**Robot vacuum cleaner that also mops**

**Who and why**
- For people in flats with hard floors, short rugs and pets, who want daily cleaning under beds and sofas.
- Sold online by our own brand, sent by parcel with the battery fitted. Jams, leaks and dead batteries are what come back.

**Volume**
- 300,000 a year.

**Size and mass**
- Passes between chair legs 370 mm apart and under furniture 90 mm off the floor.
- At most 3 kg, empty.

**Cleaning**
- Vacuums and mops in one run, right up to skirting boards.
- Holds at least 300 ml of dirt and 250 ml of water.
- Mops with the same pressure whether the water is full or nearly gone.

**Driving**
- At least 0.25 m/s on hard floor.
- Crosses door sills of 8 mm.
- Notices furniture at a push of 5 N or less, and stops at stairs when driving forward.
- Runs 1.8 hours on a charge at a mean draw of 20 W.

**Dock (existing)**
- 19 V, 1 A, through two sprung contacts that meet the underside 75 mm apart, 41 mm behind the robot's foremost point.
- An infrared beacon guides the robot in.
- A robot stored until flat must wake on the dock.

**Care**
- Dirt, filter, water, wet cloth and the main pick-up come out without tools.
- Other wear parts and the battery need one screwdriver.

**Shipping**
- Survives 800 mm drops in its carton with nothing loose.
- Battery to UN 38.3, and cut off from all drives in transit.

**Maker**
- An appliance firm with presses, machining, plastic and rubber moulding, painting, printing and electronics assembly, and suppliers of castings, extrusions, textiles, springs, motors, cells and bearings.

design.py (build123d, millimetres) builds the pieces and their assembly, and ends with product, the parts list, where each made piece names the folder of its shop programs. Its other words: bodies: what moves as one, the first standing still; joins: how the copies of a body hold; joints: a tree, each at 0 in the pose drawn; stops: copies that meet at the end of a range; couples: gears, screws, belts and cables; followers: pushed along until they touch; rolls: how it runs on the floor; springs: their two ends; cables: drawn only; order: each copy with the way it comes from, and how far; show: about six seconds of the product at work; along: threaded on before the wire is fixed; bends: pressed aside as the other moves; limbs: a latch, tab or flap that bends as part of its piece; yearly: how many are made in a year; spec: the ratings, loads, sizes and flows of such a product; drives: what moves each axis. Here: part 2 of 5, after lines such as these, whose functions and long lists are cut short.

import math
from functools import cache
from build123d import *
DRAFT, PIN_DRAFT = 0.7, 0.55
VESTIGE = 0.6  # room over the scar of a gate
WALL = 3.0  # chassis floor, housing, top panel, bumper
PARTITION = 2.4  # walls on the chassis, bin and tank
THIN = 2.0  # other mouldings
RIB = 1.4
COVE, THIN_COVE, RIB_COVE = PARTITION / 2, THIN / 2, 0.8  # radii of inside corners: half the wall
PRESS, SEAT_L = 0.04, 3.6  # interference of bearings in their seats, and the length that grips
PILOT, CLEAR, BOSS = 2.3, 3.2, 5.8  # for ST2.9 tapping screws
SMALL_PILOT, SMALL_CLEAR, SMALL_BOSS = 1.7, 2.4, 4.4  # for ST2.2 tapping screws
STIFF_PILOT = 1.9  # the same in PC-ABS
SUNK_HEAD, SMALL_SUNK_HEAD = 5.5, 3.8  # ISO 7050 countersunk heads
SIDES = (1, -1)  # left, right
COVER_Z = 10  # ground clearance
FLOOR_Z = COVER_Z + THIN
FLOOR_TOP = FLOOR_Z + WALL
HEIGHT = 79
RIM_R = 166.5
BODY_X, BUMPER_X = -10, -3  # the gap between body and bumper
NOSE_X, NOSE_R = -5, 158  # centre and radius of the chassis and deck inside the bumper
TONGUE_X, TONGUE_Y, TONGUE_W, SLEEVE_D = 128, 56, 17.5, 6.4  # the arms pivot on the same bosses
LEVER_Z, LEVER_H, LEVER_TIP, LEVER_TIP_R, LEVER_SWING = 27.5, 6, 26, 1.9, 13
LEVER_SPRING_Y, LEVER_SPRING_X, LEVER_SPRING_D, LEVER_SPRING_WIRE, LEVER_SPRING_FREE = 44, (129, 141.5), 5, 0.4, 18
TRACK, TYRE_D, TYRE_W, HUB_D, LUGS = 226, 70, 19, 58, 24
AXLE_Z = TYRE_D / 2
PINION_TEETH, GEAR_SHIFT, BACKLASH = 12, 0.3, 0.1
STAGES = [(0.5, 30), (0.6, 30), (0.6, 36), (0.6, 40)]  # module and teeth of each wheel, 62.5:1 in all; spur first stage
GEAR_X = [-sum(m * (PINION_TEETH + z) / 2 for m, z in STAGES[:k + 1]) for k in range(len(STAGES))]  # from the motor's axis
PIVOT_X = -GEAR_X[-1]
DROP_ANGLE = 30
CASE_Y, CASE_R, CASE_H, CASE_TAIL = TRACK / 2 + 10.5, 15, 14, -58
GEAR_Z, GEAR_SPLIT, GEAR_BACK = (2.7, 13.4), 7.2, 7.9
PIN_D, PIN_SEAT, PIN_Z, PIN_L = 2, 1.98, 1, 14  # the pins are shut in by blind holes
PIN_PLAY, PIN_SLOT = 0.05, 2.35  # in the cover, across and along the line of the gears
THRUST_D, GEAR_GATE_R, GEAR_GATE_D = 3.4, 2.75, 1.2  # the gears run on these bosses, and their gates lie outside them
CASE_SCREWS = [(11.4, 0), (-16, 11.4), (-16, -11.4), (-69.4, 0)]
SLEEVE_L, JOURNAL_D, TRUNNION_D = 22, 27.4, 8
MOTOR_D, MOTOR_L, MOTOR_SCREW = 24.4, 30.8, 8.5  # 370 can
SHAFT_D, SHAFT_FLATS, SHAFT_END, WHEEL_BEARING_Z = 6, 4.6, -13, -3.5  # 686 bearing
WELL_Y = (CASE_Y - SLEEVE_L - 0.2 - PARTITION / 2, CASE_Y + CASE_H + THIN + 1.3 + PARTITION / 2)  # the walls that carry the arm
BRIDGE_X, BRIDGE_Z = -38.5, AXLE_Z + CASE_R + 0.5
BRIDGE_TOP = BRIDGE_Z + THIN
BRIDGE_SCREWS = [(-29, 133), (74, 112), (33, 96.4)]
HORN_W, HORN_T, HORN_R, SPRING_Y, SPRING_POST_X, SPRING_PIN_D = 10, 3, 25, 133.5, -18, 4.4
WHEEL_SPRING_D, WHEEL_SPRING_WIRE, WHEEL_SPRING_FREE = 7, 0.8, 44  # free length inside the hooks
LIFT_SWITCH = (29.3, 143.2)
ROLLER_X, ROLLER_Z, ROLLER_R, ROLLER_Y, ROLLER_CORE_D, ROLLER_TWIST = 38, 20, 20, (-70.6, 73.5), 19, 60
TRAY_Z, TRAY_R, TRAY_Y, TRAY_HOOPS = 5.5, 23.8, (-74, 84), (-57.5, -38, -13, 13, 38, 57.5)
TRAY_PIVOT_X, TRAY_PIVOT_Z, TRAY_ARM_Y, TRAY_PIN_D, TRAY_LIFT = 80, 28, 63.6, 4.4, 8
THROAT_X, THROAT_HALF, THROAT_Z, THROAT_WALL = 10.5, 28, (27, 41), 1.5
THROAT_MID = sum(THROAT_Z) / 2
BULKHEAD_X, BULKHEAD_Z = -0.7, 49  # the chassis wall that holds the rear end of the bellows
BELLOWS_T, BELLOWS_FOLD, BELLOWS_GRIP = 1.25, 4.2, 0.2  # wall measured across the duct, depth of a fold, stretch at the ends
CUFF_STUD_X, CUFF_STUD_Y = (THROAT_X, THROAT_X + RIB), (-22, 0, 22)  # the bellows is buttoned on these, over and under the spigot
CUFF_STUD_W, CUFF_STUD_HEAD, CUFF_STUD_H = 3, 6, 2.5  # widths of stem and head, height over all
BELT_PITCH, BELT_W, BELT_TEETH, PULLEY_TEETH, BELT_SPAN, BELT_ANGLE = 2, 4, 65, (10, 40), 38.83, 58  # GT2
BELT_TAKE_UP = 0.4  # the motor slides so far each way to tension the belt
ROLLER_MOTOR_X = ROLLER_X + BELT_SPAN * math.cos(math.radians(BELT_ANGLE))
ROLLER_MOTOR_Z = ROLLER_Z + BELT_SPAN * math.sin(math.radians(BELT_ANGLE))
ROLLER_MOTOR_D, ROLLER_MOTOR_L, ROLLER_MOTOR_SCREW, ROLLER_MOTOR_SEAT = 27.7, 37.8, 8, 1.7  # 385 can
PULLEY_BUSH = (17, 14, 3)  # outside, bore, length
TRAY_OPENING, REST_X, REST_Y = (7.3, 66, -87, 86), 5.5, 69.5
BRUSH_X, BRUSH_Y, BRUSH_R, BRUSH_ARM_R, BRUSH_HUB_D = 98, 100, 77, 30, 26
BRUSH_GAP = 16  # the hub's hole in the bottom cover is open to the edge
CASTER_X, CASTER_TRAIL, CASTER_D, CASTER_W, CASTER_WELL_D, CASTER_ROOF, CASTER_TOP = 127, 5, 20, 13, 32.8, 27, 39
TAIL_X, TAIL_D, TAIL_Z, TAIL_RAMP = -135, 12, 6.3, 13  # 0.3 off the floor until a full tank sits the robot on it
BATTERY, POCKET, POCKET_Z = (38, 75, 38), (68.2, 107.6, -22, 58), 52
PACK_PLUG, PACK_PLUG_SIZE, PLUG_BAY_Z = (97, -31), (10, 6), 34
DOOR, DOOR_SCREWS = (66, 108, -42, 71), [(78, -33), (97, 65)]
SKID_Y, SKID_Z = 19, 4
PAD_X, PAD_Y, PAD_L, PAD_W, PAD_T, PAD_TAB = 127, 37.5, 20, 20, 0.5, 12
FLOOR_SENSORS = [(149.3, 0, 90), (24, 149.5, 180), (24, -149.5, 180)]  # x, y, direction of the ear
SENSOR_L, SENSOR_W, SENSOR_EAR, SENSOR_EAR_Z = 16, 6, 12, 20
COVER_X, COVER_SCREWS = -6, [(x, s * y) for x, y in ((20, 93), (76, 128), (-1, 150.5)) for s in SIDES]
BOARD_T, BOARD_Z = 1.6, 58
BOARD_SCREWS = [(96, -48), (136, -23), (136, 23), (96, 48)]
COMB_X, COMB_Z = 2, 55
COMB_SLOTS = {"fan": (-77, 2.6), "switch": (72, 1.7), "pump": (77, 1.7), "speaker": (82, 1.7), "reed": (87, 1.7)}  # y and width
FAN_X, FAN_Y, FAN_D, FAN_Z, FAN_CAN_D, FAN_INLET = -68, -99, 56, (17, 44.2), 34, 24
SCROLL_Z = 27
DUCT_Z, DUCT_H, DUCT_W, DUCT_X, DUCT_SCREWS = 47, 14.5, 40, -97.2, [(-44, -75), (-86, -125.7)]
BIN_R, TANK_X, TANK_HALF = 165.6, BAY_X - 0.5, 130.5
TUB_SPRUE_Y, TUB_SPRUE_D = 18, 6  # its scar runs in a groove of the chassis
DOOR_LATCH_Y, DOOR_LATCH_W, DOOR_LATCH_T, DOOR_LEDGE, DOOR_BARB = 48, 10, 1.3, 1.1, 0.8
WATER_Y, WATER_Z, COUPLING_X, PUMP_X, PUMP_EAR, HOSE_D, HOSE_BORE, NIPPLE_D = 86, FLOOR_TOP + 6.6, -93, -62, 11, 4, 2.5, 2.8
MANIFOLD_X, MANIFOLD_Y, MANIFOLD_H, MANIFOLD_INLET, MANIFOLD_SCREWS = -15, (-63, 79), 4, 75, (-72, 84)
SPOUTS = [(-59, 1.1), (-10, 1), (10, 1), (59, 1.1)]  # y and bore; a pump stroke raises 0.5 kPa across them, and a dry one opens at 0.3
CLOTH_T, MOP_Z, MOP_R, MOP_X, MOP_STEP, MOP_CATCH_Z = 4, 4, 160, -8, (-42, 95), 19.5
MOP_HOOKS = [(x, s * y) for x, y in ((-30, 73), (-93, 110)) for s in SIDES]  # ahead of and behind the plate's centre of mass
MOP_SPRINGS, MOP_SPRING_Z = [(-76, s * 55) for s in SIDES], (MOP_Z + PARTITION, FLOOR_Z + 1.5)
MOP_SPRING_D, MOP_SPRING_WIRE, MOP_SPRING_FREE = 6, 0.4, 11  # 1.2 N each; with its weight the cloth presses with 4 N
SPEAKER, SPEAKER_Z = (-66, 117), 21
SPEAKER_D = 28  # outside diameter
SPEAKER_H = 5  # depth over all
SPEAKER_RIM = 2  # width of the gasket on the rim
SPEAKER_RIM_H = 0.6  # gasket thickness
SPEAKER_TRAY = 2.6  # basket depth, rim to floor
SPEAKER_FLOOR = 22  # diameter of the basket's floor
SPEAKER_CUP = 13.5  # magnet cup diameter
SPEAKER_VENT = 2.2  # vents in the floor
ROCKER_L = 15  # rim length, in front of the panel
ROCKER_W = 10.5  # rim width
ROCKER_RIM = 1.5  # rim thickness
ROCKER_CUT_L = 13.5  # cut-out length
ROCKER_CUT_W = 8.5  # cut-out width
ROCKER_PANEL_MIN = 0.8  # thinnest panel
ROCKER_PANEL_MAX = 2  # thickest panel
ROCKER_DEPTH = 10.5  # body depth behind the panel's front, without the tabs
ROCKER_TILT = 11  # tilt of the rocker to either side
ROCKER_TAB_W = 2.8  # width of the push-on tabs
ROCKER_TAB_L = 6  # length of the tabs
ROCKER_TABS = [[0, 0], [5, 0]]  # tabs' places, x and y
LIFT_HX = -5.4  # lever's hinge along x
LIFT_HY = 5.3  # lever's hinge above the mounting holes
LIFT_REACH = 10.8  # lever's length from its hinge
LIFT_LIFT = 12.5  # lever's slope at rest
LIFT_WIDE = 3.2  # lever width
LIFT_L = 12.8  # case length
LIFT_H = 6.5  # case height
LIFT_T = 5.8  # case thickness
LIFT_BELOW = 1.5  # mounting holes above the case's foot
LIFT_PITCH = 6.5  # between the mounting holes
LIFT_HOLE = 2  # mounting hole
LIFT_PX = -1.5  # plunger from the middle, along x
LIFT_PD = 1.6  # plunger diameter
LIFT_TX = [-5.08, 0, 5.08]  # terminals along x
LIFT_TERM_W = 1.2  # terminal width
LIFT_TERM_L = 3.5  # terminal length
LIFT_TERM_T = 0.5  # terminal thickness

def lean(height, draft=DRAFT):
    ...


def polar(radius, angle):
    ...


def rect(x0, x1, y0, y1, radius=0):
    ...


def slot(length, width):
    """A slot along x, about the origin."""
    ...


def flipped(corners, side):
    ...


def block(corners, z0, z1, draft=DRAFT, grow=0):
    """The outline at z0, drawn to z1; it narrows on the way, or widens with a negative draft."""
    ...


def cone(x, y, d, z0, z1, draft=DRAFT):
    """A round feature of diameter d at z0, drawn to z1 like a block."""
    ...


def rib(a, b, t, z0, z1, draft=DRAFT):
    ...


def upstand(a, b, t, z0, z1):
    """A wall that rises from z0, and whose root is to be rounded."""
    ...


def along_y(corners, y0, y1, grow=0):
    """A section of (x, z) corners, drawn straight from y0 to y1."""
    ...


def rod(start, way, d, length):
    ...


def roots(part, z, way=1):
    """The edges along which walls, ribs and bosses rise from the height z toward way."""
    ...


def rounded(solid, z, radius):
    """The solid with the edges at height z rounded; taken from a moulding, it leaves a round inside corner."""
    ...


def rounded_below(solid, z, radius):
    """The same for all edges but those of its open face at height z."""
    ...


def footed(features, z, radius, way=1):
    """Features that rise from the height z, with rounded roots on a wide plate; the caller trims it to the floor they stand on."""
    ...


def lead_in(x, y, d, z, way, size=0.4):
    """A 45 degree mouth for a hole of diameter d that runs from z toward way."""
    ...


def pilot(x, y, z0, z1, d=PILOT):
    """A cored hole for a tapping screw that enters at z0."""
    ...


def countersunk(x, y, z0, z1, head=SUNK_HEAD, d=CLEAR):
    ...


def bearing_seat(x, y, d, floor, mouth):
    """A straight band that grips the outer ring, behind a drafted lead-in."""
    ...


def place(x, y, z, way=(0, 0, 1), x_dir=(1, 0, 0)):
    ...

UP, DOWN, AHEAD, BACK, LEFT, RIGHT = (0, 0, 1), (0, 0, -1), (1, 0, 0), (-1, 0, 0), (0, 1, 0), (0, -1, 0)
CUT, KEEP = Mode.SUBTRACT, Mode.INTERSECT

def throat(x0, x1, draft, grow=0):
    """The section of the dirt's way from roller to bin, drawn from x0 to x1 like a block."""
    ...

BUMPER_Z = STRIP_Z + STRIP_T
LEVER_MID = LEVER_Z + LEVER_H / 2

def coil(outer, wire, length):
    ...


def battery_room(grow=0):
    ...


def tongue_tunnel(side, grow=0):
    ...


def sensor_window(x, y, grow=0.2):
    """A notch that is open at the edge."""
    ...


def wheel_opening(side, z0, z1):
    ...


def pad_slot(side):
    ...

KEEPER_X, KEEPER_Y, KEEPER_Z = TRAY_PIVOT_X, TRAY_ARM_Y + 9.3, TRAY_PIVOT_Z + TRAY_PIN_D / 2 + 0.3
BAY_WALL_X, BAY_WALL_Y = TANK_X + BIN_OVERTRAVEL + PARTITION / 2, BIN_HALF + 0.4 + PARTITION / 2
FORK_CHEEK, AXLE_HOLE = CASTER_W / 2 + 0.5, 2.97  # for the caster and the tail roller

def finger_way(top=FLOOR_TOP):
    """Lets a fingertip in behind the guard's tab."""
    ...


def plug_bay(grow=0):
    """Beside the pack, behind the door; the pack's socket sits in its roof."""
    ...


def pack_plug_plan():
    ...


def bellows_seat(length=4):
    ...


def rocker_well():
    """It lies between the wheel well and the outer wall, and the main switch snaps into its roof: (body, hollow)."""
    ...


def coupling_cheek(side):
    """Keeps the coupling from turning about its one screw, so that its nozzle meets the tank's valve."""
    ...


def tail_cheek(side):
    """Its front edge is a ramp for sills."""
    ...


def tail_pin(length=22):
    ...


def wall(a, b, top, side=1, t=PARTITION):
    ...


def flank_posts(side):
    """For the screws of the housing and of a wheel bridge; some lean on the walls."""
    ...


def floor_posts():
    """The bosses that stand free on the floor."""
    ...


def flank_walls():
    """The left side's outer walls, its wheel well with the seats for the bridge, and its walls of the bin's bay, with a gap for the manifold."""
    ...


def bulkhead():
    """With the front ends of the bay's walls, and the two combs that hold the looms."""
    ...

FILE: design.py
def make_chassis():
    nose, posts, over_coves = cone(NOSE_X, 0, 2 * NOSE_R - 0.4, FLOOR_Z, 70), floor_posts(), FLOOR_TOP + COVE + 0.1
    with BuildPart() as chassis:
        with BuildSketch(Plane.XY.offset(FLOOR_Z)) as floor:
            Circle(RIM_R - WALL - 0.5)
            with Locations((BODY_X, 0)):
                Rectangle(400, 400, align=(Align.MAX, Align.CENTER), mode=KEEP)
            with Locations((NOSE_X, 0)):
                Circle(NOSE_R)
        extrude(amount=WALL)
        # all with round roots: flanks, bulkhead, battery pocket, nest of the fan, seat of the speaker, bosses
        flank = footed(flank_walls(), FLOOR_TOP, COVE) & block(rect(-200, 200, 0, 200), FLOOR_Z, 70, 0)
        pocket = rounded(battery_room(THIN), POCKET_Z + THIN, THIN + THIN_COVE) + plug_bay(THIN) - block(rect(0, 200, -200, 200), FLOOR_Z, FLOOR_TOP, 0)
        rings = [cone(FAN_X, FAN_Y, FAN_CAN_D + 9.4, FLOOR_TOP, FLOOR_TOP + 6) - cone(FAN_X, FAN_Y, FAN_CAN_D + 6, FLOOR_TOP, FLOOR_TOP + 6, -DRAFT),
                 cone(*SPEAKER, SPEAKER_D + 0.2, FLOOR_TOP, SPEAKER_Z) - cone(*SPEAKER, SPEAKER_D - 3.6, FLOOR_TOP, SPEAKER_Z, -DRAFT)]
        add([flank, flank.mirror(Plane.XZ), footed([bulkhead(), pocket], FLOOR_TOP, COVE), footed(rings, FLOOR_TOP, RIB_COVE)])
        add(footed([body for body, _ in posts], FLOOR_TOP, RIB_COVE))
        extrude(floor.sketch, amount=HEIGHT, mode=KEEP)

        walls, openings = [], [block(rect(*TRAY_OPENING, 3), FLOOR_Z, over_coves, 0), finger_way(over_coves)]
        for s in SIDES:
            openings += [Rot(0, 0, s * a) * block(rect(157, 170, -2.2, 2.2), 42, 70, -DRAFT) for a in (107, 110, 113, 116, 119, 122)]  # exhaust louvre
            # the wheel's opening and the lower halves of the arm's bearings
            inner, outer = WELL_Y
            openings += [wheel_opening(s, FLOOR_Z, over_coves), rod((PIVOT_X, s * (inner - 2), AXLE_Z), (0, s, 0), JOURNAL_D + 0.4, 4), rod((PIVOT_X, s * (outer - 2), AXLE_Z), (0, s, 0), TRUNNION_D + 0.3, 4)]
            # cradle of the tray's pivot
            walls += [wall((TRAY_PIVOT_X - 6, TRAY_ARM_Y + 2.8), (TRAY_PIVOT_X + 6, TRAY_ARM_Y + 2.8), KEEPER_Z, s)]
            r = TRAY_PIN_D / 2 + 0.15
            notch = [(TRAY_PIVOT_X - r - 0.1, KEEPER_Z + 1), (TRAY_PIVOT_X - r, TRAY_PIVOT_Z - r, r - 0.05), (TRAY_PIVOT_X + r, TRAY_PIVOT_Z - r, r - 0.05), (TRAY_PIVOT_X + r + 0.1, KEEPER_Z + 1)]
            openings += [along_y(notch, s * TRAY_ARM_Y, s * (TRAY_ARM_Y + 5))]
            # tunnel for the bumper's tongue, and the channel of the arm's spring
            walls += [tongue_tunnel(s, THIN) & nose]
            openings += [tongue_tunnel(s), pad_slot(s), cone(BRUSH_X, s * BRUSH_Y, 14.2, FLOOR_Z, FLOOR_TOP, 0)]
            end, bed = LEVER_SPRING_X[1], LEVER_MID - LEVER_SPRING_D / 2 - 0.1
            walls += [wall((end + 0.7, LEVER_SPRING_Y - 4.3), (end + 0.7, LEVER_SPRING_Y + 4.3), LEVER_Z + LEVER_H, s, 1.8), wall((end - 5, LEVER_SPRING_Y), (end + 1, LEVER_SPRING_Y), bed, s, 1.6)]
            walls += [wall((end - 5, LEVER_SPRING_Y + k * 3.3), (end + 1, LEVER_SPRING_Y + k * 3.3), LEVER_Z + LEVER_H - 0.5, s, 1.6) for k in SIDES]
            walls += [cone(TONGUE_X, s * TONGUE_Y, BOSS + 0.2, BUMPER_Z + THIN, LEVER_Z, 0.5), cone(TONGUE_X, s * TONGUE_Y, BOSS, LEVER_Z, LEVER_Z + LEVER_H + 0.3, 0),
                      rib((TONGUE_X - 5, s * TONGUE_Y), (TONGUE_X + 5, s * TONGUE_Y), 1.5, BUMPER_Z + THIN, LEVER_Z), rib((TONGUE_X, s * TONGUE_Y - 5), (TONGUE_X, s * TONGUE_Y + 5), 1.5, BUMPER_Z + THIN, LEVER_Z)]
            openings += [pilot(TONGUE_X, s * TONGUE_Y, BUMPER_Z + 0.2, LEVER_Z - 3), pilot(TONGUE_X, s * TONGUE_Y, LEVER_Z + LEVER_H + 0.3, LEVER_Z - 1.2)]
        # seat of the bellows in the bulkhead, and notches for the dust door's latches
        openings += [bellows_seat()] + [block(rect(BULKHEAD_X - 2, BULKHEAD_X + 2, s * DOOR_LATCH_Y - 7, s * DOOR_LATCH_Y + 7), BULKHEAD_Z - 9, 70, -DRAFT) for s in SIDES]
        openings += [block(rect(BAY_WALL_X - 2, BAY_WALL_X + 2, FAN_Y - DUCT_W / 2 - 0.6, FAN_Y + DUCT_W / 2 + 0.6), DUCT_Z - 2, 70, -DRAFT),
                     block(rect(BAY_WALL_X - 2, BAY_WALL_X + 2, WATER_Y - 5.3, WATER_Y + 5.3), FLOOR_TOP + 0.8, 70, -DRAFT)]
        # battery pocket and caster well
        ends = [rib((x, y - k), (x, y + k * 2.3), RIB + 0.2, POCKET_Z + 1, FLOOR_Z + 6, 0.5) for x in (POCKET[0] + 7, POCKET[0] + 16) for y, k in zip(POCKET[2:], SIDES)]
        walls += [rib((POCKET[1] + 2, -9), (POCKET[1] + 2, 9), 3, FLOOR_TOP, CASTER_ROOF + WALL), cone(CASTER_X, 0, CASTER_WELL_D + 2 * THIN, FLOOR_Z, CASTER_ROOF + WALL), cone(CASTER_X, 0, 8, CASTER_ROOF, CASTER_TOP)]
        openings += [rounded(battery_room(), POCKET_Z, THIN_COVE) - ends, rounded(cone(CASTER_X, 0, CASTER_WELL_D, FLOOR_Z, CASTER_ROOF), CASTER_ROOF, THIN_COVE), cone(CASTER_X, 0, 4.3, CASTER_ROOF, CASTER_TOP, PIN_DRAFT), lead_in(CASTER_X, 0, 4.3, CASTER_ROOF, 1),
                     rounded(plug_bay(), PLUG_BAY_Z, THIN_COVE), Pos(*PACK_PLUG) * block(pack_plug_plan(), PLUG_BAY_Z, PLUG_BAY_Z + THIN, 0, 0.1)]
        # cheeks of the tail roller with the room over it, and seats of the mop's springs
        walls += [tail_cheek(s) for s in SIDES]
        openings += [tail_pin(), block(rect(TAIL_X - 5, TAIL_X + 5, 0.5 - FORK_CHEEK, FORK_CHEEK - 0.5, 1), FLOOR_Z, FLOOR_Z + 1.2)]
        openings += [cone(x, y, MOP_SPRING_D + 3, FLOOR_Z, MOP_SPRING_Z[1], 30) for x, y in MOP_SPRINGS]
        # keys for the fan's outlet, and the speaker's grille
        walls += [wall((FAN_X + k * 11, FAN_Y - 34.5), (FAN_X + k * 11, FAN_Y - 30), SCROLL_Z + 4, 1, 1.8) for k in SIDES]
        openings += [cone(SPEAKER[0] + u, SPEAKER[1] + v, 2.6, FLOOR_Z, FLOOR_TOP, 0) for r, n in ((0, 1), (4.6, 6), (9.2, 12)) for u, v in (polar(r, 360 * k / n) for k in range(n))]
        # ledges for the mop's hooks, and the slots of the combs
        walls += [block(rect(x - 5, x + 5, y + math.copysign(0.1, y), y + math.copysign(1.9, y)), FLOOR_TOP, MOP_CATCH_Z) for x, y in MOP_HOOKS]
        openings += [block(rect(0, 10, y - width / 2, y + width / 2), COMB_Z - 1.5, 70, -DRAFT) for y, width in COMB_SLOTS.values()]
        # windows in the floor, and the groove for the scar of the tub's sprue
        openings += [block(rect(-RIM_R, TANK_X + TUB_SPRUE_D, TUB_SPRUE_Y - TUB_SPRUE_D, TUB_SPRUE_Y + TUB_SPRUE_D, 3), FLOOR_TOP, FLOOR_TOP - VESTIGE, 60)]
        openings += [sensor_window(x, y) for x, y, _ in FLOOR_SENSORS] + [cone(MANIFOLD_X, y, 4.2, FLOOR_Z, FLOOR_TOP, 0) for y, _ in SPOUTS]
        openings += [block(rect(x - 4.3, x + 4.3, y - math.copysign(3, y), y + math.copysign(0.1, y)), FLOOR_Z, FLOOR_TOP, 0) for x, y in MOP_HOOKS]
        # the main switch's well, and the cheeks of the water coupling
        switch_roof, switch_room = rocker_well()
        walls += [switch_roof] + [coupling_cheek(s) for s in SIDES]
        openings += [switch_room]
        # the main board's boss on the battery pocket
        walls += [cone(*BOARD_SCREWS[3], BOSS, POCKET_Z + THIN, BOARD_Z)]
        openings += [pilot(*BOARD_SCREWS[3], BOARD_Z, POCKET_Z + 0.5, SMALL_PILOT)]
        add(walls)
        add(openings + [hollow for _, hollow in posts + flank_posts(1) + flank_posts(-1)], mode=CUT)
    return chassis.part


def skids(front, low, rear):
    """A pair of ramps, from the covers' underside at x = front down to a flat between the two x of low, and up again."""
    profile = along_y([(front, COVER_Z), (low[0], SKID_Z), (low[1], SKID_Z), (rear, COVER_Z)], -50, 50)
    return [profile & rib((0, s * SKID_Y), (200, s * SKID_Y), PARTITION, COVER_Z, 0) for s in SIDES]


def make_bottom_cover():
    """Its two sleeves pass through the bumper's tongues."""
    with BuildPart() as cover:
        with BuildSketch(Plane.XY.offset(COVER_Z)):
            with Locations((NOSE_X, 0)):
                Circle(NOSE_R - 0.5)
        extrude(amount=THIN)
        chamfer(cover.faces().sort_by(Axis.Z)[0].edges(), 1)  # rides up on sills
        add(block(rect(COVER_X, 200, -200, 200), 0, 20, 0), mode=KEEP)
        add([cone(TONGUE_X, s * TONGUE_Y, SLEEVE_D, FLOOR_Z, BUMPER_Z + 0.2, 0) for s in SIDES] + skids(150, (134, 127), 119))
        openings = [block(rect(*TRAY_OPENING, 3), 0, 20, 0, 0.2), finger_way(), block(rect(*DOOR, 4), 0, 20, 0, 0.2), cone(CASTER_X, 0, CASTER_WELL_D + 0.4, 0, 20, 0)]
        openings += [sensor_window(x, y, 0.4) for x, y, _ in FLOOR_SENSORS] + [countersunk(x, y, COVER_Z, 20) for x, y in COVER_SCREWS]
        for s in SIDES:
            pad = rect(PAD_X - PAD_L / 2, PAD_X + PAD_L / 2, s * (PAD_Y - PAD_W / 2), s * (PAD_Y + PAD_W / 2), 1)
            openings += [wheel_opening(s, 0, 20), cone(BRUSH_X, s * BRUSH_Y, BRUSH_HUB_D + 1.4, 0, 20, 0), countersunk(TONGUE_X, s * TONGUE_Y, COVER_Z, 20),
                         rib((BRUSH_X, s * BRUSH_Y), (2 * BRUSH_X - NOSE_X, 2 * s * BRUSH_Y), BRUSH_GAP, 0, 20, 0),
                         block(pad, 0, 20, 0, -1.5), block(pad, FLOOR_Z - PAD_T, 20, 0, 0.15), Pos(0, 0, -PAD_T) * pad_slot(s)]
        add(openings, mode=CUT)
    return cover.part


def make_battery_door():
    with BuildPart() as door:
        with BuildSketch(Plane.XY.offset(COVER_Z)):
            with Locations(((DOOR[0] + DOOR[1]) / 2, (DOOR[2] + DOOR[3]) / 2)):
                RectangleRounded(DOOR[1] - DOOR[0], DOOR[3] - DOOR[2], 4)
        extrude(amount=THIN)
        add([rib((POCKET[0] + 0.3, y), (POCKET[1] - 0.3, y), RIB, FLOOR_Z, FLOOR_Z + 1) for y in (POCKET[2] + 3, POCKET[2] + 28, POCKET[3] - 28, POCKET[3] - 3)])  # locate it and carry the pack
        add(skids(100, (73, 69), 66.5))
        add([countersunk(x, y, COVER_Z, 20) for x, y in DOOR_SCREWS], mode=CUT)
    return door.part


def make_battery():
    with BuildPart() as pack:
        Box(*BATTERY, align=(Align.CENTER, Align.CENTER, Align.MIN))
        fillet(pack.edges().filter_by(Axis.Y), 9)
    return pack.part


PACK_PLUG_Z = (-12, 8)  # its two ends, from the face that it is snapped against


def make_battery_plug():
    """A panel socket with snap wings, and the pack's plug in it from below."""
    half = PACK_PLUG_SIZE[0] / 2
    with BuildPart() as plug:
        add([block(pack_plug_plan(), *PACK_PLUG_Z, 0), block(pack_plug_plan(), 0, 1.2, 0, 1.2)])
        add([along_y([(s * half, -THIN), (s * (half + 0.6), -THIN), (s * half, -THIN - 3)], -1.5, 1.5) for s in SIDES])
    return plug.part


def make_battery_pad():
    with BuildPart() as pad:
        with BuildSketch():
            RectangleRounded(18, 56, 2)
        extrude(amount=1.5)
    return pad.part


PAD_TAB_W, PAD_TAB_X, PAD_BEND_R = 4.8, -PAD_L / 2 - 1.6, 0.6
PAD_DETENT, PAD_DETENT_D = 3.4, 1.4  # from the tip


def make_charging_pad():
    """The tab takes a push-on terminal 4.8 x 0.5 to IEC 61210."""
    outer = PAD_BEND_R + PAD_T
    with BuildPart() as pad:
        with BuildSketch():
            RectangleRounded(PAD_L, PAD_W, 1)
        extrude(amount=PAD_T)
        with BuildSketch(Plane.XZ) as tab:
            Polygon((0, 0), (0, PAD_T), (PAD_TAB_X, PAD_T), (PAD_TAB_X, PAD_TAB), (PAD_TAB_X - PAD_T, PAD_TAB), (PAD_TAB_X - PAD_T, 0), align=None)
            fillet(tab.vertices().sort_by_distance((PAD_TAB_X - PAD_T, 0, 0))[0], outer)
            fillet(tab.vertices().sort_by_distance((PAD_TAB_X + 0.3, PAD_T + 0.3, 0))[0], PAD_BEND_R)
        extrude(amount=PAD_TAB_W / 2, both=True)
        add(rod((PAD_TAB_X + 1, 0, PAD_TAB - PAD_DETENT), BACK, PAD_DETENT_D, 3), mode=CUT)
    return pad.part


def make_floor_sensor():
    """An infrared pair in its housing; z = 0 is the underside of its ear."""
    with BuildPart() as sensor:
        add(block(rect(-SENSOR_L / 2, SENSOR_L / 2, -SENSOR_W / 2, SENSOR_W / 2, 1), COVER_Z + 0.5 - SENSOR_EAR_Z, 4, 0))
        with BuildSketch():
            with Locations((SENSOR_EAR - 3, 0)):
                SlotCenterToCenter(6, 4.8)
            with Locations((SENSOR_EAR, 0)):
                Circle(SMALL_CLEAR / 2, mode=CUT)
        extrude(amount=1.5)
        add([cone(x, 0, 4, COVER_Z + 0.5 - SENSOR_EAR_Z, COVER_Z + 2 - SENSOR_EAR_Z, 0) for x in (-4, 4)], mode=CUT)
    return sensor.part


def make_reed_switch():
    with BuildPart() as reed:
        add(block(rect(-15, -3, -2.2, 2.2, 0.5), 0, 4, 0))
        with BuildSketch():
            with Locations((-2, 0)):
                SlotCenterToCenter(4, 4.4)
            Circle(SMALL_CLEAR / 2, mode=CUT)
        extrude(amount=1.5)
    return reed.part


def make_speaker_basket():
    a, b, g = SPEAKER_D / 2 - SPEAKER_RIM - 0.8, SPEAKER_FLOOR / 2, -SPEAKER_RIM_H
    with BuildPart() as basket:
        with BuildSketch(Plane.XZ):  # 0.5 mm sheet, pressed to a tray with a flat rim
            with BuildLine():
                Polyline((0, -SPEAKER_TRAY), (b, -SPEAKER_TRAY), (a, g), (SPEAKER_D / 2, g), (SPEAKER_D / 2, g - 0.5), (a + 0.5, g - 0.5), (b + 0.4, -SPEAKER_TRAY - 0.5), (0, -SPEAKER_TRAY - 0.5), close=True)
            make_face()
        revolve(axis=Axis.Z)
        with PolarLocations((SPEAKER_CUP + SPEAKER_FLOOR) / 4, 6):
            Cylinder(SPEAKER_VENT / 2, 100, mode=Mode.SUBTRACT)
        with Locations((0, 0, -SPEAKER_H)):
            Cylinder(SPEAKER_CUP / 2, SPEAKER_H - SPEAKER_TRAY, align=(Align.CENTER, Align.CENTER, Align.MIN))  # the magnet in its cup
        fillet(basket.edges().group_by(Axis.Z)[0], 0.5)
    return basket.part


def make_speaker_cone():
    a, g, c = SPEAKER_D / 2 - SPEAKER_RIM, -SPEAKER_RIM_H, SPEAKER_CUP * 0.36
    roll, low = 0.07 * SPEAKER_D, -SPEAKER_TRAY + 0.6
    with BuildPart() as cone:
        with BuildSketch(Plane.XZ):  # rim, roll, cone and dome: one curve drawn twice, 0.25 mm apart
            with BuildLine():
                for up in (0, 0.25):
                    Line((a - 0.02, g + up), (a - 0.8, g + up))
                    ThreePointArc((a - 0.8, g + up), (a - 0.8 - roll / 2, g + up + 0.1 * roll), (a - 0.8 - roll, g + up))
                    Line((a - 0.8 - roll, g + up), (c, low + up))
                    ThreePointArc((c, low + up), (c / 2, low + up + 0.19 * c), (0, low + up + 0.25 * c))
                Line((a - 0.02, g), (a - 0.02, g + 0.25))
                Line((0, low + 0.25 * c), (0, low + 0.25 * c + 0.25))
            make_face()
        revolve(axis=Axis.Z)
    return cone.part


def make_speaker_gasket():
    with BuildPart() as gasket:
        Cylinder(SPEAKER_D / 2, SPEAKER_RIM_H, align=(Align.CENTER, Align.CENTER, Align.MAX))
        Cylinder(SPEAKER_D / 2 - SPEAKER_RIM, SPEAKER_RIM_H, align=(Align.CENTER, Align.CENTER, Align.MAX), mode=Mode.SUBTRACT)
    return gasket.part


def make_speaker_terminals():
    wide = (SPEAKER_FLOOR - SPEAKER_CUP) / 2 - 0.6
    with BuildPart() as terminals:
        with Locations((0, -(SPEAKER_FLOOR + SPEAKER_CUP) / 4, -SPEAKER_TRAY - 0.5)):
            Box(SPEAKER_CUP * 0.38, wide, 0.6, align=(Align.CENTER, Align.CENTER, Align.MAX))
        with Locations((-SPEAKER_CUP * 0.1, -(SPEAKER_FLOOR + SPEAKER_CUP) / 4, -SPEAKER_TRAY - 1.1), (SPEAKER_CUP * 0.1, -(SPEAKER_FLOOR + SPEAKER_CUP) / 4, -SPEAKER_TRAY - 1.1)):
            Cylinder(min(wide, SPEAKER_CUP * 0.2) * 0.4, 0.2, align=(Align.CENTER, Align.CENTER, Align.MAX))  # solder
    return terminals.part


def make_rocker_housing():
    with BuildPart() as housing:
        with Locations((0, 0, ROCKER_RIM / 2)):
            Box(ROCKER_L, ROCKER_W, ROCKER_RIM)
        fillet(housing.edges().filter_by(Axis.Z), 1)
        chamfer(housing.faces().sort_by(Axis.Z)[-1].edges(), 0.5)
        with Locations((0, 0, -ROCKER_DEPTH / 2)):
            Box(ROCKER_CUT_L - 0.3, ROCKER_CUT_W - 0.3, ROCKER_DEPTH)
        with BuildSketch(Plane.XZ):  # snap wedges at both ends; their slopes take every panel thickness
            end = ROCKER_CUT_L / 2 - 0.2
            Polygon((end, -ROCKER_PANEL_MIN), (end + 0.75, -ROCKER_PANEL_MAX - 0.4), (end, -ROCKER_DEPTH * 0.65), align=None)
            mirror(about=Plane.YZ)
        extrude(amount=ROCKER_CUT_W * 0.22, both=True)
        with Locations((0, 0, -2.5 - ROCKER_L / 10)):  # well for the rocker
            Box(ROCKER_CUT_L - 2.3, ROCKER_CUT_W - 1.7, ROCKER_L, align=(Align.CENTER, Align.CENTER, Align.MIN), mode=Mode.SUBTRACT)
        with Locations(Location((0, 0, ROCKER_RIM / 2), (90, 0, 0))):
            Cylinder(0.65, ROCKER_CUT_W - 0.8, mode=Mode.SUBTRACT)  # the rocker's pivots snap in here
        with Locations(*[(x, y, -ROCKER_DEPTH - ROCKER_TAB_L / 2) for x, y in ROCKER_TABS]):
            Box(0.8, ROCKER_TAB_W, ROCKER_TAB_L)
        with Locations(*[Location((x, y, -ROCKER_DEPTH - ROCKER_TAB_L * 0.6), (0, 90, 0)) for x, y in ROCKER_TABS]):
            Cylinder(ROCKER_TAB_W / 7, 2, mode=Mode.SUBTRACT)
    return housing.part


def make_rocker_rocker():
    r, slope = ROCKER_CUT_L / 2 - 1.3, math.tan(math.radians(ROCKER_TILT))
    top = ROCKER_RIM / 2 + 0.3  # height of the V's bottom above the pivot
    with BuildPart() as level:
        with BuildSketch(Plane.XZ):
            Circle(r)
            Polygon((0, top), (r, top + r * slope), (r, -2), (-r, -2), (-r, top + r * slope), align=None, mode=Mode.INTERSECT)
        extrude(amount=ROCKER_CUT_W / 2 - 1, both=True)
        with Locations(Location((0, 0, 0), (90, 0, 0))):
            Cylinder(0.6, ROCKER_CUT_W - 0.9)
        with BuildSketch(Plane(Location((0.55 * r, 0, top + 0.55 * r * slope), (0, -ROCKER_TILT, 0)))):
            Rectangle(r * 0.4, 0.6)  # I: on
        extrude(amount=-0.2, mode=Mode.SUBTRACT)
        with BuildSketch(Plane(Location((-0.55 * r, 0, top + 0.55 * r * slope), (0, ROCKER_TILT, 0)))):
            Circle(r * 0.2)  # O: off
            Circle(r * 0.2 - 0.5, mode=Mode.SUBTRACT)
        extrude(amount=-0.2, mode=Mode.SUBTRACT)
    with BuildPart() as rocker:
        with Locations(Location((0, 0, ROCKER_RIM / 2), (0, -ROCKER_TILT, 0))):
            add(level.part)
    return rocker.part


# ---------------------------------------------------------------- caster and tail roller

FORK_Z, STEM_D = CASTER_D + 1.8, 4
STEM_L = CASTER_TOP + 2.4 - FORK_Z


def make_caster_fork():
    with BuildPart() as fork:
        add([cone(0, 0, CASTER_WELL_D - 2, FORK_Z, FORK_Z + THIN, 0), cone(0, 0, 8.5, FORK_Z, CASTER_ROOF)])
        for s in SIDES:
            cheek = [(-CASTER_TRAIL - 5.5, FORK_Z), (-CASTER_TRAIL - 4.5, CASTER_D / 2 - 4.5, 3), (1, CASTER_D / 2 - 4.5, 3), (11, FORK_Z)]
            add(along_y(cheek, s * FORK_CHEEK, s * (FORK_CHEEK + 3)) & block(rect(-20, 20, s * FORK_CHEEK, s * (FORK_CHEEK + 3)), FORK_Z, 0))
        add(rod((-CASTER_TRAIL, -15, CASTER_D / 2), LEFT, AXLE_HOLE, 30), mode=CUT)
        add(cone(0, 0, STEM_D - PRESS, 0, 40, 0), mode=CUT)
    return fork.part


def make_caster_roller():
    """A barrel, cored from both ends."""
    r, half = CASTER_D / 2, CASTER_W / 2
    with BuildPart() as roller:
        with BuildSketch(Plane.XZ):
            with BuildLine():
                ThreePointArc((r - 1.2, -half), (r, 0), (r - 1.2, half))
                Polyline((r - 1.2, half), (r - 2.6, half), (r - 2.8, 1), (3.6, 1), (3.4, half), (1.6, half), (1.6, -half), (3.4, -half), (3.6, -1), (r - 2.8, -1), (r - 2.6, -half), (r - 1.2, -half))
            make_face()
        revolve(axis=Axis.Z)
    return roller.part


def make_tail_roller():
    """A barrel that skids sideways in a turn."""
    r, half = TAIL_D / 2, CASTER_W / 2
    with BuildPart() as roller:
        with BuildSketch(Plane.XZ):
            with BuildLine():
                ThreePointArc((r - 0.6, -half), (r, 0), (r - 0.6, half))
                Polyline((r - 0.6, half), (r - 1.7, half), (r - 1.8, 1.5), (3, 1.5), (2.9, half), (1.6, half), (1.6, -half), (2.9, -half), (3, -1.5), (r - 1.8, -1.5), (r - 1.7, -half), (r - 0.6, -half))
            make_face()
        revolve(axis=Axis.Z)
    return roller.part


STEM_HEAD, STEM_GROOVE = (6.5, 1.2), (CASTER_TOP + 0.3 - FORK_Z, 0.7, 3.2)  # groove for a DIN 6799 3.2 clip


def make_caster_stem():
    start, width, d = STEM_GROOVE
    with BuildPart() as stem:
        add([cone(0, 0, STEM_D, 0, STEM_L, 0), cone(0, 0, STEM_HEAD[0], 0, -STEM_HEAD[1], 0)])
        chamfer(stem.faces().sort_by(Axis.Z)[-1].edges(), 0.3)
        with BuildSketch(Plane.XY.offset(start)):
            Circle(STEM_D)
            Circle(d / 2, mode=CUT)
        extrude(amount=width, mode=CUT)
    return stem.part


def make_stem_clip():
    with BuildPart() as clip:
        with BuildSketch():
            Circle(3.5)
            Circle(1.6, mode=CUT)
            Polygon((0, 1.2), (1.2, 1.3), (4, 2.4), (4, -2.4), (1.2, -1.3), (0, -1.2), align=None, mode=CUT)
        extrude(amount=0.6)
    return clip.part


# ---------------------------------------------------------------- drive wheel modules
# Their own frame: origin on the motor's axis at the back of the case, x forward, z outboard.

def gear_face(module, teeth, shift, turn=0):
    """An involute spur gear of 20 degrees, with a tooth on the x axis."""
    pressure = math.radians(20)
    pitch = module * teeth / 2
    base, root, tip = pitch * math.cos(pressure), pitch - module * (1.25 - shift), pitch + module * (0.95 + shift)
    involute = lambda a: math.tan(a) - a
    half = lambda r: math.degrees((math.pi / 2 + 2 * shift * math.tan(pressure) - BACKLASH / 2 / module) / teeth + involute(pressure) - involute(math.acos(min(base / r, 1))))
    start, edges = max(base, root), []
    for k in range(teeth):
        middle = turn + 360 * k / teeth
        for s in SIDES:
            edges.append(Edge.make_three_point_arc(*[polar(r, middle + s * half(r)) for r in (start, (start + tip) / 2, tip)]))
            if start > root:
                edges.append(Edge.make_line(polar(root, middle + s * half(root)), polar(start, middle + s * half(start))))
        edges.append(Edge.make_line(polar(tip, middle - half(tip)), polar(tip, middle + half(tip))))
        edges.append(Edge.make_line(polar(root, middle + half(root)), polar(root, middle + 360 / teeth - half(root))))
    return Face(Wire(edges))


def pinion(stage, z0, z1):
    return Pos(0, 0, z0) * Solid.extrude(gear_face(STAGES[stage][0], PINION_TEETH, GEAR_SHIFT), (0, 0, z1 - z0))


def gear_wheel(stage, free, z1, hub=5.4):
    """The large wheel of a stage, dished on its free face."""
    module, teeth = STAGES[stage]
    wheel = Pos(0, 0, free) * Solid.extrude(gear_face(module, teeth, -GEAR_SHIFT, 180 / teeth), (0, 0, z1 - free))
    web = z1 - math.copysign(THIN, z1 - free)
    return wheel - (cone(0, 0, module * (teeth - 3.1) - 3, free, web) - cone(0, 0, hub, free, web, -DRAFT))


def make_motor_pinion():
    with BuildPart() as gear:
        add(pinion(0, GEAR_Z[0], GEAR_SPLIT))
        Hole(0.975, 20)
    return gear.part

def compound_gear(stage, free, middle, end):
    with BuildPart() as gear:
        add([gear_wheel(stage, free, middle), pinion(stage + 1, middle, end)])
        Hole(PIN_D / 2 + 0.05, 20)
    return gear.part


def make_first_gear():
    return compound_gear(0, GEAR_Z[0], GEAR_SPLIT, GEAR_Z[1])


def make_second_gear():
    return compound_gear(1, GEAR_Z[1], GEAR_BACK, GEAR_Z[0])


def make_third_gear():
    return compound_gear(2, GEAR_Z[0], GEAR_SPLIT, GEAR_Z[1])


OUTPUT_JOURNAL = 7


def make_output_gear():
    """One moulding with the wheel's shaft, which has two flats."""
    shoulder = WHEEL_BEARING_Z + 5
    with BuildPart() as gear:
        add(gear_wheel(3, GEAR_Z[1], GEAR_BACK, 8.4))
        add([cone(0, 0, 8, GEAR_BACK, shoulder), cone(0, 0, SHAFT_D + PRESS, shoulder, shoulder - SEAT_L, 0), cone(0, 0, SHAFT_D, shoulder - SEAT_L, WHEEL_BEARING_Z - 1), cone(0, 0, OUTPUT_JOURNAL, GEAR_Z[1], CASE_H + THIN, 0)])
        add(cone(0, 0, SHAFT_D - 0.1, WHEEL_BEARING_Z - 1, SHAFT_END) & block(rect(-4, 4, -SHAFT_FLATS / 2, SHAFT_FLATS / 2), WHEEL_BEARING_Z - 1, SHAFT_END))
        add([cone(0, 0, 4, CASE_H + THIN, shoulder - 2), pilot(0, 0, SHAFT_END, shoulder - 2, SMALL_PILOT)], mode=CUT)
    return gear.part


def case_plan():
    return rect(CASE_TAIL - CASE_R, CASE_R, -CASE_R, CASE_R, CASE_R - 0.1)


def make_gearbox_case():
    """The sleeve holds the motor and is the arm's inner journal. Left and right share it."""
    axle = GEAR_X[-1]
    ties = [((x, y), (x, y + math.copysign(2.6, y)) if y else (x + math.copysign(2.6, x), 0)) for x, y in CASE_SCREWS]
    with BuildPart() as case:
        add(block(case_plan(), CASE_H, 0))
        add(footed([cone(0, 0, JOURNAL_D + 1.9, 0, -SLEEVE_L), cone(axle, 0, 16.6, 0, WHEEL_BEARING_Z - 1.2)], 0, THIN_COVE, -1) & block(case_plan(), CASE_H, -SLEEVE_L - 1))
        add(cone(0, 0, JOURNAL_D, -SLEEVE_L, -SLEEVE_L - 2.9))
        add(rounded(block(case_plan(), CASE_H, THIN, DRAFT, -1.8), THIN, THIN_COVE), mode=CUT)
        add([cone(x, y, SMALL_BOSS + 0.3, THIN, CASE_H) for x, y in CASE_SCREWS] + [rib(*ends, 4, THIN, CASE_H) for ends in ties] + [cone(x, 0, THRUST_D, GEAR_Z[0] - 0.1, THIN, -20) for x in GEAR_X[:3]])
        add([pilot(x, y, CASE_H, THIN + 1, STIFF_PILOT) for x, y in CASE_SCREWS] + [cone(x, 0, PIN_SEAT, PIN_Z, 5, 0) for x in GEAR_X[:3]], mode=CUT)
        add([rounded(cone(0, 0, MOTOR_D + 0.2, 0, -SLEEVE_L - 3, -DRAFT), 0, RIB_COVE), cone(0, 0, 6.3, 0, THIN, 0)] + [cone(0, s * MOTOR_SCREW, CLEAR, 0, THIN, 0) for s in SIDES], mode=CUT)
        add([bearing_seat(axle, 0, 13, WHEEL_BEARING_Z, THIN), cone(axle, 0, 11, -10, 0, 0)], mode=CUT)  # 686 bearing
    return case.part


HORN_PIN_Z = SPRING_Y - CASE_Y - WHEEL_SPRING_D / 2 - 0.2


def gearbox_cover(side):
    """With the outer trunnion and the horn for the spring; a washer-head screw keeps the hook on the horn's pin."""
    top, up = CASE_H + THIN, -side
    with BuildPart() as cover:
        with BuildSketch(Plane.XY.offset(CASE_H)):
            with Locations((CASE_TAIL / 2, 0)):
                SlotCenterToCenter(-CASE_TAIL, 2 * CASE_R)
            with Locations((0, up * (HORN_R - 1.2) / 2)):
                SlotCenterToCenter(HORN_R - 1.2, HORN_W, rotation=90)
        extrude(amount=THIN)
        add(block(case_plan(), CASE_H, CASE_H - 0.5, 0, -1.95) - block(case_plan(), CASE_H, CASE_H - 0.5, 0, -2.9) - [cone(x, y, SMALL_BOSS + 2, 0, 20, 0) for x, y in CASE_SCREWS])  # dust lip
        add([cone(0, 0, TRUNNION_D + 4, top, top + 1.2, 0), cone(0, 0, TRUNNION_D, top, top + 4.2, 0)])
        add(block(rect(-HORN_W / 2, HORN_W / 2, 0, up * (HORN_R + 3.8), HORN_W / 2 - 0.1), top, CASE_H + HORN_T, 0, -0.1))
        add(cone(0, up * HORN_R, SPRING_PIN_D, CASE_H, HORN_PIN_Z))
        add(pilot(0, up * HORN_R, HORN_PIN_Z, CASE_H + 0.6, STIFF_PILOT), mode=CUT)
        add([cone(x, 0, THRUST_D, GEAR_Z[1] + 0.15, CASE_H, -20) for x in GEAR_X[:3]])
        # the last pin locates the cover; the other two lie in slots, whose flanks take the teeth's force
        seat, floor = PIN_D + PIN_PLAY, PIN_Z + PIN_L + 0.05
        add([Pos(x, 0) * block(slot(PIN_SLOT, seat), 0, floor, 0) for x in GEAR_X[:2]] + [cone(GEAR_X[2], 0, seat, 0, floor, 0)], mode=CUT)
        add([cone(GEAR_X[-1], 0, OUTPUT_JOURNAL + 0.2, 0, 20, 0), cone(0, 0, 4.4, CASE_H, top + 2.4)], mode=CUT)
        add([countersunk(x, y, top, CASE_H - 1, SMALL_SUNK_HEAD, SMALL_CLEAR) for x, y in CASE_SCREWS], mode=CUT)
    return cover.part


def make_left_gearbox_cover():
    return gearbox_cover(1)


def make_right_gearbox_cover():
    return gearbox_cover(-1)


WHEEL_MID = TRACK / 2 - CASE_Y


def hub_rim():
    return cone(0, 0, HUB_D, WHEEL_MID, WHEEL_MID + TYRE_W / 2) + cone(0, 0, HUB_D, WHEEL_MID, WHEEL_MID - TYRE_W / 2)


def make_wheel_hub():
    inboard, outboard, web = WHEEL_MID - TYRE_W / 2, WHEEL_MID + TYRE_W / 2, SHAFT_END - 0.2
    with BuildPart() as hub:
        add(hub_rim())
        add([cone(0, 0, HUB_D - 2 * THIN, outboard, web, 2), cone(0, 0, HUB_D - 2 * THIN, inboard, web - THIN, 2)], mode=CUT)
        add([cone(0, 0, 10, web, WHEEL_BEARING_Z - 1.8), cone(0, 0, 8, web, WHEEL_BEARING_Z, 0)])
        add([rib(polar(4, 60 * k), polar(HUB_D / 2 - 1.5, 60 * k), RIB + 0.1, web, WHEEL_BEARING_Z - 2.5) for k in range(6)])
        fillet(roots(hub.part, web) + roots(hub.part, web - THIN, -1), RIB_COVE)
        mouth, floor = WHEEL_BEARING_Z - 1.3, SHAFT_END - VESTIGE  # room for the scar of the gate on the shaft's end
        add(cone(0, 0, SHAFT_D, mouth, floor) & block(rect(-4, 4, -SHAFT_FLATS / 2, SHAFT_FLATS / 2), mouth, floor, DRAFT, 0.03), mode=CUT)
        add([cone(0, 0, SHAFT_D + 0.15, WHEEL_BEARING_Z, mouth, 0), cone(0, 0, SMALL_CLEAR, web, inboard, 0)], mode=CUT)
    return hub.part


def make_tyre():
    """Two rows of lugs, half a pitch apart."""
    with BuildPart() as tyre:
        for s in SIDES:
            edge = WHEEL_MID + s * TYRE_W / 2
            add(cone(0, 0, TYRE_D, WHEEL_MID, edge))
            groove = block(rect(TYRE_D / 2 - 2.4, TYRE_D / 2 + 1, -1.6, 1.6), edge, WHEEL_MID + s * 0.8)
            add([Rot(0, 0, (k + (s + 1) / 4) * 360 / LUGS) * groove for k in range(LUGS)], mode=CUT)
        add(hub_rim(), mode=CUT)
    return tyre.part


def motor_can(d, length, boss_d, shaft, screws, thread):
    with BuildPart() as can:
        Cylinder(d / 2, length - 4, align=(Align.CENTER, Align.CENTER, Align.MAX))
        fillet(can.faces().sort_by(Axis.Z)[-1].edges(), 0.8)
        add([cone(0, 0, d - 0.8, 4 - length, -length, 0), cone(0, 0, boss_d, 0, 1.8, 0)])
        add([cone(0, 0, shaft + 0.04, 2, -length - 1, 0)] + [cone(0, s * screws, thread, 0, -4, 0) for s in SIDES], mode=CUT)
    return can.part


def make_wheel_motor():
    """With the Hall board of its encoder."""
    with BuildPart() as motor:
        add(motor_can(MOTOR_D, MOTOR_L, 6.2, 2, MOTOR_SCREW, 3))
        add(cone(0, 0, MOTOR_D - 1.4, -MOTOR_L, -MOTOR_L - 1.2, 0))
        add([block(rect(7.6, 11, -3, 3), -MOTOR_L - 1.2, -MOTOR_L - 4.4, 0)] + [block(rect(-1.5, 1.5, s * 7.6, s * 9.2), -MOTOR_L - 1.2, -MOTOR_L - 4.2, 0) for s in SIDES])
        add(cone(0, 0, 2.04, 0, -40, 0), mode=CUT)
    return motor.part


def make_wheel_motor_shaft():
    # With the encoder's magnet disc; the knurl under the pinion is left plain
    with BuildPart() as shaft:
        add([cone(0, 0, 2, GEAR_SPLIT + 0.3, -MOTOR_L - 4, 0), cone(0, 0, 13, -MOTOR_L - 1.7, -MOTOR_L - 4.2, 0)])
        chamfer(shaft.faces().sort_by(Axis.Z)[-1].edges(), 0.2)
    return shaft.part


HORN_STOP_X = PIVOT_X - (BRIDGE_TOP - AXLE_Z) * math.tan(math.radians(DROP_ANGLE)) - HORN_W / 2 / math.cos(math.radians(DROP_ANGLE))
SPRING_Z = AXLE_Z + HORN_R
LIFT_SCREW = (LIFT_SWITCH[0], LIFT_SWITCH[1] + LIFT_PITCH / 2)
SPRING_POST_TOP = SPRING_Z + WHEEL_SPRING_D / 2 - 0.5


def horn_slot(side):
    return block(rect(HORN_STOP_X, PIVOT_X + HORN_W / 2 + 1, side * (SPRING_Y - 6.5), side * (CASE_Y + CASE_H + HORN_T + 0.3)), BRIDGE_Z, BRIDGE_TOP + RIB_COVE + 0.1, 0)


def mudguard(side, grow=0):
    """The room over the tyre."""
    half = TYRE_W / 2 + 1.1
    drum = rod((0, 0, AXLE_Z), (0, side, 0), TYRE_D + 2.4 + 2 * grow, 150) & block(rect(-50, 50, side * (TRACK / 2 - half), side * (TRACK / 2 + half)), BRIDGE_Z, 80, DRAFT, grow)
    return rounded_below(drum, BRIDGE_Z, THIN_COVE + grow)


def wheel_bridge(side):
    """Roofs the wheel well, closes the arm's bearings, stops the arm both ways, and carries spring post and lift switch."""
    inner, outer = WELL_Y[0] - 1.5, WELL_Y[1] + 1.5
    plan = [(BRIDGE_X, inner, 2), (28, inner, 1), (28, 92, 3), (38, 92, 3), (38, inner, 1), (76, inner, 2), (80, 108, 3), (80, 117, 3),
            (68, 137, 3), (62, outer, 2), (41, outer, 1), (39, 150.5, 2), (22, 150.5, 2), (20, outer, 2), (-30, outer, 4), (BRIDGE_X, 134, 4)]
    with BuildPart() as bridge:
        ribs = [upstand((x0, side * y), (x1, side * y), RIB + 0.2, BRIDGE_TOP, BRIDGE_TOP + 5) for x0, x1, y in ((-24, 17, 140), (-24, 72, 125.1), (41, 61.8, 141.8), (38, 69, WELL_Y[0]))]  # carry the spring's pull
        ribs += [upstand((x, side * 125.1), (x, side * y), RIB + 0.2, BRIDGE_TOP, BRIDGE_TOP + 4.5) for x, y in ((61, 141.8), (SPRING_POST_X, 140))]
        add([block(flipped(plan, side), BRIDGE_Z, BRIDGE_TOP, 0), footed([mudguard(side, 1.7) - block(rect(-50, 50, -150, 150), BRIDGE_Z, BRIDGE_TOP, 0), *ribs], BRIDGE_TOP, RIB_COVE) & block(flipped(plan, side), BRIDGE_Z, 80, 0)])
        for y, (x0, x1), d in zip(WELL_Y, ((PIVOT_X - 16.5, PIVOT_X + 22), (PIVOT_X - 7, PIVOT_X + 6.4)), (JOURNAL_D + 0.4, TRUNNION_D + 0.3)):
            add(rib((x0, side * y), (x1, side * y), PARTITION, BRIDGE_Z, AXLE_Z) - rod((PIVOT_X, side * (y - 2), AXLE_Z), (0, side, 0), d, 4))
        add(block(rect(-4, 4, side * (CASE_Y + CASE_H - 1), side * (CASE_Y + CASE_H + THIN)), BRIDGE_Z, AXLE_Z + CASE_R, 0))  # upper stop
        # the spring's post, with gussets that rise to the hook behind it and to the coils in front
        add(cone(SPRING_POST_X, side * SPRING_Y, SPRING_PIN_D, BRIDGE_TOP, SPRING_POST_TOP))
        gusset = [(-7.5, 0), (-3, HORN_R - CASE_R - THIN - 1.3), (0, HORN_R - CASE_R - THIN - 1.3), (0, 3.8), (6, 3.8), (16, 0)]
        add(along_y([(SPRING_POST_X + x, BRIDGE_TOP + z) for x, z in gusset], -150, 150) & rib((-40, side * SPRING_Y), (10, side * SPRING_Y), 1.8, BRIDGE_TOP, SPRING_Z))
        add([cone(LIFT_SCREW[0], side * (LIFT_SCREW[1] - LIFT_PITCH), LIFT_HOLE - 0.1, BRIDGE_TOP, BRIDGE_TOP + 3), cone(LIFT_SCREW[0], side * LIFT_SCREW[1], 4, BRIDGE_Z, BRIDGE_Z - 2.5)])  # peg and boss of the switch
        add(pilot(LIFT_SCREW[0], side * LIFT_SCREW[1], BRIDGE_TOP, BRIDGE_Z - 2.5, 1.65), mode=CUT)
        add([mudguard(side), horn_slot(side), pilot(SPRING_POST_X, side * SPRING_Y, SPRING_POST_TOP, BRIDGE_TOP, STIFF_PILOT)] + [cone(x, side * y, CLEAR, 40, BRIDGE_TOP, 0) for x, y in BRIDGE_SCREWS], mode=CUT)
    return bridge.part


def make_left_wheel_bridge():
    return wheel_bridge(1)


def make_right_wheel_bridge():
    return wheel_bridge(-1)


SPRING_ENDS = (SPRING_POST_X + SPRING_PIN_D / 2 - 0.05, PIVOT_X - SPRING_PIN_D / 2 + 0.05)  # the hooks reach on from here, round post and pin


def make_wheel_spring():
    return coil(WHEEL_SPRING_D, WHEEL_SPRING_WIRE, SPRING_ENDS[1] - SPRING_ENDS[0])


def make_lift_case():
    top = LIFT_H - LIFT_BELOW
    with BuildPart() as case:
        with Locations((0, top - LIFT_H / 2, LIFT_T / 2)):
            Box(LIFT_L, LIFT_H, LIFT_T)
        chamfer(case.edges().filter_by(Axis.Z), 0.4)
        with Locations((-LIFT_PITCH / 2, 0, LIFT_T / 2), (LIFT_PITCH / 2, 0, LIFT_T / 2)):
            Cylinder(LIFT_HOLE / 2, LIFT_T, mode=Mode.SUBTRACT)
        with Locations((LIFT_PX, top - 1.4, LIFT_T / 2)):
            Box(LIFT_PD + 0.9, 2.8, LIFT_PD + 0.1, mode=Mode.SUBTRACT)  # the plunger's guide
        with Locations((LIFT_HX, LIFT_HY, LIFT_T / 2)):
            Cylinder(0.65, LIFT_WIDE + 0.2, mode=Mode.SUBTRACT)  # groove for the lever's hinge
        with BuildSketch(Plane.XY.offset(LIFT_T - 1.2)):
            with Locations((0, top - LIFT_H / 2)):
                Rectangle(LIFT_L, LIFT_H)
                Rectangle(LIFT_L - 0.4, LIFT_H - 0.4, mode=Mode.SUBTRACT)
        extrude(amount=0.15, mode=Mode.SUBTRACT)  # joint of case and cover
    return case.part


def make_lift_lever():
    under = (LIFT_PX - LIFT_HX) * math.tan(math.radians(LIFT_LIFT)) + LIFT_HY  # the lever's height over the plunger
    foot = LIFT_H - LIFT_BELOW - 1
    with BuildPart() as lever:
        with Locations(Location((LIFT_HX, LIFT_HY, LIFT_T / 2), (0, 0, LIFT_LIFT))):
            Cylinder(0.6, LIFT_WIDE)  # rolled end, the hinge
            with Locations((LIFT_REACH / 2, 0, 0)):
                Box(LIFT_REACH, 0.3, LIFT_WIDE)
        with Locations(Location((LIFT_PX, (under - 0.1 + foot) / 2, LIFT_T / 2), (90, 0, 0))):
            Cylinder(LIFT_PD / 2, under - 0.1 - foot)  # the plunger, which follows the lever
    return lever.part


def make_lift_terminals():
    with BuildPart() as tabs:
        with Locations(*[(x, -LIFT_BELOW - LIFT_TERM_L / 2, LIFT_T / 2) for x in LIFT_TX]):
            Box(LIFT_TERM_T, LIFT_TERM_L, LIFT_TERM_W)
    return tabs.part

# ---------------------------------------------------------------- roller deck

def arch(grow=0):
    """The tray's section round the roller."""
    flare, top = lean(ROLLER_Z + TRAY_R - TRAY_Z), ROLLER_Z + TRAY_R + grow
    half = TRAY_R + grow
    return [(ROLLER_X - half - flare / 2, TRAY_Z), (ROLLER_X + half + flare / 2, TRAY_Z), (ROLLER_X + half - flare / 2, top, half - 0.4), (ROLLER_X - half + flare / 2, top, half - 0.4)]


def belt_plan():
    """Outline of the motor plate and of the belt cover, as (x, z)."""
    x, z = ROLLER_MOTOR_X, ROLLER_MOTOR_Z
    return [(ROLLER_X - 21, 4, 4), (ROLLER_X + 21, 4, 4), (ROLLER_X + 22, 31, 8), (x + 14.5, z - 8, 10), (x + 14, z + 14, 13), (x - 11, z + 14, 13), (ROLLER_X - 20.5, 29, 12)]


def tray_room():
    return rounded_below(along_y(arch(-THIN), -100, 100) & block(rect(0, 80, TRAY_Y[0] + 2.8, TRAY_Y[1] - THIN), TRAY_Z, 60), TRAY_Z, THIN_COVE)


def roller_motor_screws():
    return [(ROLLER_MOTOR_X + u, ROLLER_MOTOR_Z + v) for u, v in (polar(ROLLER_MOTOR_SCREW, BELT_ANGLE + s * 90) for s in SIDES)]


def tray_webs(side):
    """The slabs that a pivot arm and a rest are cut from."""
    return rib((ROLLER_X, side * TRAY_ARM_Y), (100, side * TRAY_ARM_Y), 3, TRAY_Z, 50), rib((REST_X, side * REST_Y), (ROLLER_X - 18, side * REST_Y), THIN, TRAY_Z, FLOOR_TOP + 6)


def tray_arm_profile():
    x, z, r = TRAY_PIVOT_X, TRAY_PIVOT_Z, TRAY_PIN_D / 2
    profile = [(ROLLER_X + 15, TRAY_Z), (ROLLER_X + 25.5, TRAY_Z), (ROLLER_X + 26.5, z - 10), (x + r, z - r - 0.3, r - 0.4), (x + r + 0.1, z + r + 0.2, r - 0.4), (x - 6, z + r + 0.2), (ROLLER_X + 15, z + 7)]
    return along_y(profile, -90, 90)


def tray_arm(side):
    """Reaches forward to the pivot."""
    return (tray_webs(side)[0] & tray_arm_profile()) + rod((TRAY_PIVOT_X, side * TRAY_ARM_Y, TRAY_PIVOT_Z), (0, side, 0), TRAY_PIN_D, 6)


def under_rests():
    return along_y([(0, TRAY_Z), (ROLLER_X - 25.5, TRAY_Z), (ROLLER_X - 26.5, FLOOR_TOP), (0, FLOOR_TOP)], -90, 90)


def tray_rest(side):
    """Lies on the chassis."""
    return tray_webs(side)[1] - under_rests()


def throat_bore():
    return throat(THROAT_X, ROLLER_X - 5, DRAFT)


def cuff_stud(y, way):
    """A T that stands up or down from the spigot's end."""
    foot = THROAT_MID + way * (THROAT_Z[1] - THROAT_MID + THROAT_WALL)
    tiers = [(CUFF_STUD_W, 0, BELLOWS_T), (CUFF_STUD_HEAD, BELLOWS_T, CUFF_STUD_H)]
    stem, head = [block(rect(*CUFF_STUD_X, y - width / 2, y + width / 2), foot + way * low, foot + way * high, 0) for width, low, high in tiers]
    return stem + head


def cuff_stop(y):
    """A pad on the tray's wall ahead of a lower stud, drafted from below."""
    return block(rect(ROLLER_X - TRAY_R - 0.3, ROLLER_X - ROLLER_R, y - CUFF_STUD_HEAD / 2 - 1, y + CUFF_STUD_HEAD / 2 + 1), TRAY_Z, THROAT_Z[0], -DRAFT)


def plate_side():
    """All that lies outboard of the motor plate's inner face."""
    return block(rect(-20, 120, -150, TRAY_Y[0] + 2.7), 4, 80)


def motor_slot(x, z, d, y, length):
    """A slot through the motor plate, in line with the belt."""
    return place(x, y + length, z, RIGHT) * Rot(0, 0, BELT_ANGLE) * block(rect(-d / 2 - BELT_TAKE_UP, d / 2 + BELT_TAKE_UP, -d / 2, d / 2, d / 2 - 0.05), 0, length, 0)


def plate_holes(length=5):
    slots = [(ROLLER_MOTOR_X, ROLLER_MOTOR_Z, 10.1)] + [(x, z, 2.7) for x, z in roller_motor_screws()]
    return [rod((ROLLER_X, TRAY_Y[0] - 1, ROLLER_Z), LEFT, PULLEY_BUSH[0] - 2 * PRESS, length)] + [motor_slot(x, z, d, TRAY_Y[0] - 1, length) for x, z, d in slots]


def motor_seat(length=3):
    return motor_slot(ROLLER_MOTOR_X, ROLLER_MOTOR_Z, ROLLER_MOTOR_D - 0.6, TRAY_Y[0] + ROLLER_MOTOR_SEAT, length)
